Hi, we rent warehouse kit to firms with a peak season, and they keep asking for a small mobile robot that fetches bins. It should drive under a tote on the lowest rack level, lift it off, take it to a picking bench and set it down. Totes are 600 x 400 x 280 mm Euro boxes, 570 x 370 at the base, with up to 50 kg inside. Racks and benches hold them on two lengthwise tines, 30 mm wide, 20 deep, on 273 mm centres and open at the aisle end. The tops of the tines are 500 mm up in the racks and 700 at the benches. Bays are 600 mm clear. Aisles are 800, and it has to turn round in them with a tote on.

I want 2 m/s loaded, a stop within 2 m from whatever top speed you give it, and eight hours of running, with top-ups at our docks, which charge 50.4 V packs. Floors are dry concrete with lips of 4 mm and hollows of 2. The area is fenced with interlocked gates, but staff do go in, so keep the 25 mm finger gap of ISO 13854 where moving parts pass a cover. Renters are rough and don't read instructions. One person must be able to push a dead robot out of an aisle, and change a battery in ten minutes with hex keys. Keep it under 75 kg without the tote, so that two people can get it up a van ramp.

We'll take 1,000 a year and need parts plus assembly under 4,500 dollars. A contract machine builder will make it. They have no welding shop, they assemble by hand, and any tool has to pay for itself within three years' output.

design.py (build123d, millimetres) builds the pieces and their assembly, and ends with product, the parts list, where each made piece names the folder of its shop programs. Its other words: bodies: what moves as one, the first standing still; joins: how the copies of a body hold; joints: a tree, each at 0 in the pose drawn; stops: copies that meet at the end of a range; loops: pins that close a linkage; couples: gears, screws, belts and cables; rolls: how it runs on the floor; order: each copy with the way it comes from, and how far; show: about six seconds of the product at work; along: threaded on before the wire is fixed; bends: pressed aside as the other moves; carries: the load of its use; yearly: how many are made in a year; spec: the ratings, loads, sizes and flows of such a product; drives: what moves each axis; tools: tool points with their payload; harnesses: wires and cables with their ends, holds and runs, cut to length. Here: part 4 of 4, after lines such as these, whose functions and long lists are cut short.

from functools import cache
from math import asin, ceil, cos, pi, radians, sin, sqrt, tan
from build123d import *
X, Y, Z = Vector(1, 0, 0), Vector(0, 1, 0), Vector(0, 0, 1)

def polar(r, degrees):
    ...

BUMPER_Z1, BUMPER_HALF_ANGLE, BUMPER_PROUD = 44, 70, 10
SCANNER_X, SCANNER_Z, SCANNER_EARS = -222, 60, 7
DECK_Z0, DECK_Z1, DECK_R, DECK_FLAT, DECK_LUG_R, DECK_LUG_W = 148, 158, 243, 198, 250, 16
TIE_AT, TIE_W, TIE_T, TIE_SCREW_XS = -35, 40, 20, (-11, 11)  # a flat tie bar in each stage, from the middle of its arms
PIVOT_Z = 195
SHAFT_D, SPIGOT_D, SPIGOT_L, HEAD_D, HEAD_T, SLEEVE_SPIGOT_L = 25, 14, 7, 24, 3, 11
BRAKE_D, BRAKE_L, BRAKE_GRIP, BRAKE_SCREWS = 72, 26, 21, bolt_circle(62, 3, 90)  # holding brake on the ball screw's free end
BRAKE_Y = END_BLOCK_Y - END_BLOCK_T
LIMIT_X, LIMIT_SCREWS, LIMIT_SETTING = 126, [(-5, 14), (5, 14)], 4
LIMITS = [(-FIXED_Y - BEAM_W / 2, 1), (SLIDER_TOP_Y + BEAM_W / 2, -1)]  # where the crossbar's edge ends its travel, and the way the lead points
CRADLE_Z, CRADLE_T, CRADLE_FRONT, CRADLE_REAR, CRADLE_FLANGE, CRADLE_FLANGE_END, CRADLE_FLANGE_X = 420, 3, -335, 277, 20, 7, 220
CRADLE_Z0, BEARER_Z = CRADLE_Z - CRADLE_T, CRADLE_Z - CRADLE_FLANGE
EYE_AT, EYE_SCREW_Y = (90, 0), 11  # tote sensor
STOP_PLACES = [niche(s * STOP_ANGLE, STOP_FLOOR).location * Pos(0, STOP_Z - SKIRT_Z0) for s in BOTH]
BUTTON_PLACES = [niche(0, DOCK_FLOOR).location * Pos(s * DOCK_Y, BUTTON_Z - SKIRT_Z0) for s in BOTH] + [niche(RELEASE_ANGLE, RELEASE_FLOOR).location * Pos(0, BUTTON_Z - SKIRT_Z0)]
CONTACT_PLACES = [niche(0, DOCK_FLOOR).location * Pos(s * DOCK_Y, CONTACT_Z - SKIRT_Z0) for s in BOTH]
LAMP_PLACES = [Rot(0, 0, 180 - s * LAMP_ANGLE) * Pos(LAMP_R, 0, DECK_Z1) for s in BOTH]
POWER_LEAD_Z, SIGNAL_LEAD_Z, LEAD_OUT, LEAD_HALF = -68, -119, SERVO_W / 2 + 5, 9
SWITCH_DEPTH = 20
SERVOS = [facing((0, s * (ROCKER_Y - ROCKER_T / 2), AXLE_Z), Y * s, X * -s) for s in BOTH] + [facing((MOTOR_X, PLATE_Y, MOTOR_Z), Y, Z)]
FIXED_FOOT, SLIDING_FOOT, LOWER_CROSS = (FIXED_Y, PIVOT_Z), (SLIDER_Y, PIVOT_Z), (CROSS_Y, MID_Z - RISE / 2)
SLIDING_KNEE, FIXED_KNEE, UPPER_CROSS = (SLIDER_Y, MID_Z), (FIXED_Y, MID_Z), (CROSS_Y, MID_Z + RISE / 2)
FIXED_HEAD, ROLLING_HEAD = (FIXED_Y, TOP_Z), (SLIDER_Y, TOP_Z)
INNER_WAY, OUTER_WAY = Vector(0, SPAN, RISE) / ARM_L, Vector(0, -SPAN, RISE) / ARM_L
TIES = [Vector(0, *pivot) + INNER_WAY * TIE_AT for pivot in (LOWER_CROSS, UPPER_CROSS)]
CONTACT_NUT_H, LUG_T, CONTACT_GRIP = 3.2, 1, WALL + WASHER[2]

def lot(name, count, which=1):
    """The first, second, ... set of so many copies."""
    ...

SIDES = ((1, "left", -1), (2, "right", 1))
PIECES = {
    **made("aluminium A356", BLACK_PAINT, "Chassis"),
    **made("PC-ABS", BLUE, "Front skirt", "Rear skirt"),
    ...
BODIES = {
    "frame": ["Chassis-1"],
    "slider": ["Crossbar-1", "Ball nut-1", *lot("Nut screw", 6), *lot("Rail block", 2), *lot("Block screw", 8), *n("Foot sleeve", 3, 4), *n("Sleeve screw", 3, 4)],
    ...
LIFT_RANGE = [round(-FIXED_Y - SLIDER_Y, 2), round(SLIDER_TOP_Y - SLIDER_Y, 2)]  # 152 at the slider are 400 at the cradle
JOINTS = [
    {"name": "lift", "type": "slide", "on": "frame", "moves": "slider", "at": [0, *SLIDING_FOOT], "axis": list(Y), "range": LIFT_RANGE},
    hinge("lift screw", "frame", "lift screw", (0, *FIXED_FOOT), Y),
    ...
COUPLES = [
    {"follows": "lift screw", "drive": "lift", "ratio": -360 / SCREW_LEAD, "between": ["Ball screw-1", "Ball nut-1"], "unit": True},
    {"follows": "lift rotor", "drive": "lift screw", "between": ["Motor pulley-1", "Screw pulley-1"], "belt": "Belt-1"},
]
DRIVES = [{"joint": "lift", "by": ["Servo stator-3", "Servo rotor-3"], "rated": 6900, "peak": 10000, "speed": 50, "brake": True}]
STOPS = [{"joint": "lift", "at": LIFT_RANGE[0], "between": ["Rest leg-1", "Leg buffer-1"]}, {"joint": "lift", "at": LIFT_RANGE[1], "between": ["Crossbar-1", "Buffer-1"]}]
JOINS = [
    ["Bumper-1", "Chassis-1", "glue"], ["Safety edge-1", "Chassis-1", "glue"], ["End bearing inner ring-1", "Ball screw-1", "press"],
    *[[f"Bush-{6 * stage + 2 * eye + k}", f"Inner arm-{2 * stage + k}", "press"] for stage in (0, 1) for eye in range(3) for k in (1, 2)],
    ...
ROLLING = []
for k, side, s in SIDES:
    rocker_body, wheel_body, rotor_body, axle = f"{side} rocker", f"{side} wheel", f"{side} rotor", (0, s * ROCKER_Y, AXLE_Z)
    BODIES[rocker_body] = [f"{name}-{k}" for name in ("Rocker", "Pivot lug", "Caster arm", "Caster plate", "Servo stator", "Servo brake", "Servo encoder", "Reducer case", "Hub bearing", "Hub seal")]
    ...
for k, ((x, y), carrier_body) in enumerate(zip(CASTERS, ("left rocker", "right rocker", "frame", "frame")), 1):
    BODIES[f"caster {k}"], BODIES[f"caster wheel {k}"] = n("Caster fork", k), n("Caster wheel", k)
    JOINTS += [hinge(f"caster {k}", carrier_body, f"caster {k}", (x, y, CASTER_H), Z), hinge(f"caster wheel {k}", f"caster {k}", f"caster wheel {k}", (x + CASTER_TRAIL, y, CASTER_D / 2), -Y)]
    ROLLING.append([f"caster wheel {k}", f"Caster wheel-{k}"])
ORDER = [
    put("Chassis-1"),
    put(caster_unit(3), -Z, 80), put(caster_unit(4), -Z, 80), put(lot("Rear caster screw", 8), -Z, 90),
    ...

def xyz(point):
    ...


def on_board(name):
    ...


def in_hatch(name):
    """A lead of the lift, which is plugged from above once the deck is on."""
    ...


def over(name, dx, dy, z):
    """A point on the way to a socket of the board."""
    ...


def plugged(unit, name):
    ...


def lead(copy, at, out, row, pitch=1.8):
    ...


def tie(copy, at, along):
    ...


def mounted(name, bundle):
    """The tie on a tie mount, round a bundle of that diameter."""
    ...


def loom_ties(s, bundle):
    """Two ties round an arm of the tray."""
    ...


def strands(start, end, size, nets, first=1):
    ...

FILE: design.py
def link(name, after, start, end, way, size, nets, cover="twisted", **holds):
    """A harness of one run, wired pin to pin."""
    return {"name": name, "after": after, "ends": {"a": start, "b": end}, "holds": holds, "runs": [{"via": ["a", *way, "b"], **({"cover": cover} if cover else {})}], "wires": strands("a", "b", size, nets)}


def supply(net, amps):
    return [("GND", "black", amps), (net, "red", amps)]


def bus(amps):
    return [("+24V", "red", amps), ("GND", "black", amps), ("CANH", "yellow", 0.05), ("CANL", "green", 0.05)]


def sensor(net):
    return [("SENSORS", "brown", 0.02), ("GND", "blue", 0.02), (net, "black", 0.01)]


def contacts(amps, *nets):
    return [(net, colour, amps) for net, colour in zip(nets, ("orange", "white", "violet", "grey"))]


def amplifier_bus(amps):
    return bus(amps) + contacts(0.02, "SAFE_A", "RUN", "SAFE_B")


def servo_links(k, name, laid, amplifier, sockets, out, power_way, signal_way, brake_way=None, **later):
    """With a way of its own, the brake's pair goes to the board instead of the amplifier."""
    place = SERVOS[k - 1]
    power, signal = [(place * Pos(0, LEAD_OUT, z)).position + out * LEAD_HALF for z in (POWER_LEAD_Z, SIGNAL_LEAD_Z)]
    phases = [(f"{phase}{k}", colour, 10) for phase, colour in zip("UVW", ("red", "yellow", "blue"))]
    signals = [(f"{net}{k}", colour, amps) for net, colour, amps in (
        ("ENC_5V", "red", 0.15), ("ENC_0V", "black", 0.15), ("DATA_P", "blue", 0.02), ("DATA_N", "violet", 0.02), ("BACKUP_P", "orange", 0.01), ("BACKUP_N", "grey", 0.01),
    )]
    brake = [(f"BRAKE_P{k}", "brown", 0.3), ("GND", "white", 0.3)]
    thin = link(
        f"{name} encoder and brake", laid, lead(f"Servo encoder-{k}", signal, out, Y, 1.4), plugged(amplifier, f"{sockets}encoder") | later, signal_way, "AWG26 silicone", signals + ([] if brake_way else brake)
    )
    if brake_way:
        thin["ends"]["c"] = on_board(f"{sockets}brake")
        thin["runs"].append({"via": ["a", *brake_way, "c"], "cover": "twisted"})
        thin["wires"] += strands("c", "a", "AWG26 silicone", brake, len(signals) + 1)
    return [link(f"{name} motor", laid, lead(f"Servo stator-{k}", power, out, Y, 2.6), plugged(amplifier, f"{sockets}motor") | later, power_way, "AWG18 silicone", phases, "braid"), thin]


def button_link(name, copy, place, way, nets):
    start = lead(copy, (place * Pos(0, 0, -SWITCH_DEPTH)).position, -place.z_axis.direction, place.x_axis.direction, 2.5)
    return link(f"{name.capitalize()} button", "Board screw-1", start, on_board(name), way, SIGNAL_WIRE, nets)


def ring(k, s):
    place = CONTACT_PLACES[k - 1]
    out = (place.y_axis.direction - Y * s).normalized()
    return {"on": f"Contact nut-{k}", "by": "ring M6", "at": xyz((place * Pos(0, 0, -CONTACT_GRIP - CONTACT_NUT_H)).position), "out": xyz(out), "row": xyz(-place.z_axis.direction), "after": f"Contact nut-{k}"}


SIGNAL_WIRE, TOTE_CABLE_D = "AWG22 silicone", 3.5
SCANNER_NETS, EDGE_NETS, BRAKE_NETS = bus(0.15), contacts(0.01, "EDGE_1", "EDGE_2"), contacts(0.46, "SAFE_A", "BRAKE")
RELEASE_NETS = contacts(0.35, "VFREE", "VFREED") + [("HELD_1", "violet", 0.01), ("HELD_2", "grey", 0.01)]
WHEEL_NETS = amplifier_bus(0.7) + [("BRAKE_OUT1", "brown", 0.3), ("BRAKE_OUT2", "grey", 0.3)]
SAFETY_NETS = supply("+24V", 1) + contacts(0.01, "TEST_A", "STOP_A", "TEST_B", "STOP_B") + RELEASE_NETS[2:] + EDGE_NETS + contacts(0.65, "SAFE_A", "SAFE_B") + [("RUN", "blue", 0.02), ("RESET", "brown", 0.01)]
BATTERY_LAST = {"after": "Battery screw-1"}
# VBAT 50.4 V (58.8 full) 20 A: the pack's 25 A fuse, AWG10, DC relays K1 and K2 in series (K4 precharges), then VMOT.
# VWHEEL: VMOT through 20 A and AWG12 to the wheel amplifier. VLIFT: VMOT through 15 A and AWG14 to the lift amplifier.
# VCHG 10 A: charging contacts, AWG14, 15 A fuse, ideal diode, DC relay K3, battery.
# +24V 3 A, from the board's 4 A converter: computer, lamps, scanner, camera, safety controller, relay coils, amplifier logic and brakes.
#   Battery and charging contacts meet in two diodes ahead of the power button: the dock wakes a flat robot that is switched on, and the button switches it off on the dock too.
# SENSORS: +24V through 0.5 A, for the thin leads of the limit and tote sensors.
# RUN, SAFE_A, SAFE_B: the safety controller watches two contacts in each stop button, the safety edge and the release button, and latches until reset.
#   RUN falls at once, and the amplifiers brake on a ramp; after it SAFE_A and SAFE_B each drop one torque-off channel and one relay, and SAFE_A the screw's brake.
# The scanner is no safety device and lies outside that latch: the robot works behind an interlocked fence. The computer fits the scanner's zones to speed and place,
#   stops for what is in them, and goes on when they are clear. Its ramps are 1.8 m/s2; with the cradle over 420, 1 m/s2 and 0.3 m/s at most.
# VFREE 0.35 A: from ahead of the power button through 1 A and the release button to a 24 V module for each wheel brake. Diodes join these to the amplifier's brake outputs,
#   so that a robot whose converter, amplifier or computer is dead can be pushed; a hand-held pack on the charging contacts stands in for a dead battery.
# Each motor has one lead to its amplifier for the phases, and one for encoder and brake. The limit and tote sensors and the brakes of wheels and screw go to the board.
# All else talks CAN, which is terminated at its two far ends, in the scanner and in the computer.
HARNESSES = [
    link(
        "Battery power", "Tray screw-1", plugged("Battery", "power") | BATTERY_LAST, on_board("battery"),
        [112, [-115, -128, 135], [-80, -136, 140], "arm1", 52, "arm2", 105, [52, -111, 113]], "AWG10 silicone", supply("VBAT", 20), "braid", **loom_ties(-1, 11.2),
    ),
    {
        "name": "Front", "after": "Scanner screw-1",
        "ends": {
            "battery": plugged("Battery", "data") | BATTERY_LAST, "scanner": lead("Scanner-1", (SCANNER_X - 13, 34, SCANNER_Z + 12), Y, X),
            "edge": lead("Safety edge-1", (*polar(246, 146), BUMPER_Z1), Z, (*polar(1, 56), 0)), "board": on_board("front"),
        },
        "holds": {"tray": mounted("tray", 5.7), **loom_ties(1, 7.5)},
        "runs": [
            {"via": ["scanner", 150, [-228, 75, 70], [-214, 112, 78], [-200, 127, 93], "tray"], "cover": "twisted"},
            {"via": ["edge", 80, [-200, 137, 82], "tray"], "cover": "twisted"},
            {"via": ["tray", 150, [-140, 127, 102], [-116, 124, 128], [-85, 122, 138], "arm1"], "cover": "twisted"},
            {"via": ["battery", 135, [-125, 132, 135], [-90, 138, 141], "arm1"], "cover": "twisted"},
            {"via": ["arm1", 52, "arm2", 150, [48, 104, 134], [78, 68, 132], over("front", -16, 2, 125), "board"], "cover": "braid"},
        ],
        "wires": strands("battery", "board", SIGNAL_WIRE, bus(0.05)) + strands("scanner", "board", SIGNAL_WIRE, SCANNER_NETS, 5) + strands("edge", "board", SIGNAL_WIRE, EDGE_NETS, 9),
    },
    link("Safety", "Board screw-1", plugged("Safety controller", "board"), on_board("safety"), [140, [96, -136, 118], [126, -124, 134], over("safety", -8, -3, 127)], SIGNAL_WIRE, SAFETY_NETS, "braid"),
    link("Wheel supply", "Board screw-1", plugged("Wheel amplifier", "supply"), on_board("wheel supply"), [90, [84, -2, 118], [102, -2, 132], over("wheel supply", -3, 0, 123)], "AWG12 silicone", supply("VWHEEL", 17), None),
    link("Lift supply", "Board screw-1", plugged("Lift amplifier", "supply"), on_board("lift supply"), [90, [75, 94, 112], [100, 82, 124], over("lift supply", -4, 0, 121)], "AWG14 silicone", supply("VLIFT", 9), None),
    link("Wheel control", "Board screw-1", plugged("Wheel amplifier", "control"), on_board("wheel control"), [80, [93, 26.5, 102], [106, 26.5, 116], over("wheel control", -1, 0, 107)], SIGNAL_WIRE, WHEEL_NETS),
    link("Lift control", "Board screw-1", plugged("Lift amplifier", "control"), on_board("lift control"), [80, [91, 106, 100], [106, 102, 114], over("lift control", -1, 0, 106)], SIGNAL_WIRE, amplifier_bus(0.4)),
    *[
        harness for k, side, s in SIDES
        for harness in servo_links(
            k, side.capitalize(), "Board screw-1", "Wheel amplifier", f"{side} ", X,
            [105, [45, s * 85, 113], [68, s * 56, 106]], [95, [45, s * 40, 114], [68, s * 25, 104]], [158 + s * 8, [50, s * 45, 121], [100, s * 36, 127], over(f"{side} brake", -3, s * 3, 116)],
        )
    ],
    *servo_links(3, "Lift", "Belt-1", "Lift amplifier", "", -Z, [145, [101, 101, 155], [80, 130, 116]], [165, [113, 60, 178], [101, 84, 158], [100, 112, 130], [98, 135, 108]], after="@lift"),
    button_link("left stop", "Stop switch-1", STOP_PLACES[0], [100, [146, -132, 94], [166, -128, 108], over("left stop", -4, -6, 113)], contacts(0.01, "LINK_A", "STOP_A", "LINK_B", "STOP_B")),
    button_link("right stop", "Stop switch-2", STOP_PLACES[1], [100, [146, 132, 94], [166, 128, 108], over("right stop", -4, 6, 113)], contacts(0.01, "TEST_A", "LINK_A", "TEST_B", "LINK_B")),
    button_link("power", "Power button-1", BUTTON_PLACES[0], [55, [207, -23, 104], over("power", 6, 4, 115)], contacts(1.9, "VKEY", "VIN")),
    button_link("reset", "Reset button-1", BUTTON_PLACES[1], [55, [207, 23, 104], over("reset", 6, -4, 115)], contacts(0.01, "+24V", "RESET")),
    button_link("release", "Release button-1", BUTTON_PLACES[2], [100, [192, 72, 103], [176, 84, 122], over("release", 0, -3, 117)], RELEASE_NETS),
    {
        "name": "Charge", "after": "Board screw-1", "ends": {"board": on_board("charge"), "minus": ring(1, -1), "plus": ring(2, 1)},
        "runs": [[end, 95, [226, s * 6, 90], [224, s * 4, 116], over("charge", 11, s * 3.6, 128), "board"] for end, s in (("minus", -1), ("plus", 1))],
        "wires": [["GND", "minus.1", "board.1", "AWG14 silicone black", 10], ["VCHG", "plus.1", "board.2", "AWG14 silicone red", 10]],
    },
    link(
        "Camera", "Camera screw-1", lead("Floor camera-1", (24, 14, DECK_Z0 - 11), X, Y), in_hatch("camera"), [48, "t1", 70, "t2", 85, over("camera", -8, -4, 130)], SIGNAL_WIRE, bus(0.2),
        t1=mounted("camera", 4), t2=mounted("camera rear", 4),
    ),
    link(
        "Computer", "Computer screw-1", plugged("Computer", "bus"), in_hatch("computer"), [60, "t1", 114, "t2", 137, "t3", 140, [180, 47, 166], [197, 49, 153], over("computer", 4, -1, 128)], SIGNAL_WIRE, bus(0.5),
        **{f"t{k}": mounted(f"bus {name}", 4) for k, name in enumerate(("front", "middle", "rear"), 1)},
    ),
    *[
        link(
            f"{side.capitalize()} lamp", "Computer screw-1", lead(f"Lamp-{k}", (LAMP_PLACES[k - 1] * Pos(-4, s * 15, 6)).position, -LAMP_PLACES[k - 1].x_axis.direction, LAMP_PLACES[k - 1].y_axis.direction),
            plugged("Computer", f"{side} lamp"), [65, [-196, s * 83, 170], [-201, s * 74, 192]], SIGNAL_WIRE, supply(f"LAMP{k}", 0.05),
        )
        for k, side, s in SIDES
    ],
    {
        "name": "Limit sensors and brake", "after": "Block screw-1",
        "ends": {
            "board": in_hatch("lift"), "brake": lead("Brake magnet-1", (BRAKE_D / 2, BRAKE_Y - 14, PIVOT_Z), X, Y),
            **{end: lead(f"Limit sensor-{k}", (LIMIT_X, y + 21 * way, DECK_Z1 + 5), Y * way, X) for k, (end, (y, way)) in enumerate(zip(("low", "high"), LIMITS), 1)},
        },
        "holds": {"t1": mounted("brake", 3.3), "t2": mounted("limit", 3.7), "t3": mounted("lift rear", 4.3)},
        "runs": [{"via": via, "cover": "twisted"} for via in (
            ["brake", 110, [70, -204, 182], [98, -184, 167], "t1", 55, "t2"], ["low", 37, "t2", 85, "t3"], ["high", 105, [129, -50, 163], [140, -62, 163], "t3"],
            ["t3", 150, [160, 2, 166], [183, 16, 165], [195, 22, 152], over("lift", 2, 0, 125), "board"],
        )],
        "wires": strands("low", "board", "AWG26 silicone", sensor("LOW")) + strands("high", "board", "AWG26 silicone", sensor("HIGH"), 4) + strands("brake", "board", SIGNAL_WIRE, BRAKE_NETS, 7),
    },
    {
        "name": "Tote sensor", "after": "Sleeve screw-2",
        "ends": {"sensor": {"on": "Tote sensor-1", "by": "JST XH 3", "at": [EYE_AT[0], EYE_AT[1] + 21.5, CRADLE_Z0 - 11], "out": xyz(Y), "row": xyz(X)}, "board": in_hatch("tote")},
        "holds": {
            "bar": tie("Tie bar-2", TIES[1] + X * 10 + INNER_WAY.cross(X) * (TIE_T / 2 + TOTE_CABLE_D / 2 + 0.2), -X),
            "knee": tie("Cross shaft-1", Vector(-70, *SLIDING_KNEE) + Y * (SHAFT_D / 2 + TOTE_CABLE_D / 2 + 0.2), -X),
            "cross": tie("Cross shaft-3", Vector(-88, *LOWER_CROSS) + Z * (SHAFT_D / 2 + TOTE_CABLE_D / 2 + 0.2), X),
            "beam": mounted("beam", TOTE_CABLE_D), "deck": mounted("tote", TOTE_CABLE_D), "rear": mounted("tote rear", TOTE_CABLE_D),
        },
        "runs": [[
            "sensor", 300, [90, 80, 400], [88, 112, 365], [84, 80, 322], [70, 20, 298], [46, -20, 297], "bar", 180, [-26, -36, 294], [-30, -70, 284], [-24, -110, 278], "knee", 180, [-112, -92, 270], [-120, -31, 259], "cross", 185, [-54, 38, 246], [-44, 112, 232], "beam",
            150, [26, 140, 224], [30, 116, 205], [36, 112, 172], "deck", 92, [120, 117, 165], "rear", 135, [164, 70, 167], [186, 59, 165], [196, 58, 148], over("tote", 0, 0, 120), "board",
        ]],
        "cables": [{"kind": "3x0.14 robot cable", "d": TOTE_CABLE_D, "from": "sensor", "to": "board", "cores": [[net, str(k), str(k), colour, amps] for k, (net, colour, amps) in enumerate(sensor("TOTE"), 1)]}],
    },
]
product = {
    "name": "Tote-carrying warehouse robot",
    "yearly": 1000,
    "pieces": PIECES,
    "bodies": BODIES,
    "joins": JOINS,
    "joints": JOINTS,
    "loops": [
        {"between": ["foot arms", "lower inner arms"], "at": [0, *LOWER_CROSS], "axis": list(X)},
        {"between": ["roller arms", "upper inner arms"], "at": [0, *UPPER_CROSS], "axis": list(X)},
        {"between": ["cradle", "roller arms"], "type": "slot", "at": [0, *ROLLING_HEAD], "axis": list(X), "along": list(Y)},
    ],
    "couples": COUPLES,
    "stops": STOPS,
    "bends": [[f"Rocker spring-{k}", f"Rocker-{k}"] for k in (1, 2)],
    "drives": DRIVES,
    "rolls": {"along": list(-X), "wheels": ROLLING},
    "tools": [{"on": "Cradle-1", "at": [0, 0, CRADLE_Z], "payload_kg": 50}],
    "carries": [{"on": lot("Mat", 6), "newtons": 490}],
    "harnesses": HARNESSES,
    "order": ORDER,
    "show": [
        {"move": {"lift": LIFT_RANGE[0]}, "seconds": 0.7},
        {"move": {"roll": 600}, "seconds": 1.5},
        {"move": {"lift": LIFT_RANGE[1]}, "seconds": 3},
        {"move": {"lift": 0}, "seconds": 2.8},
        {"move": {"roll": 0}, "seconds": 1.5},
    ],
    "spec": {"grams": 60000, "volts": 50.4, "run_hours": 8},
}
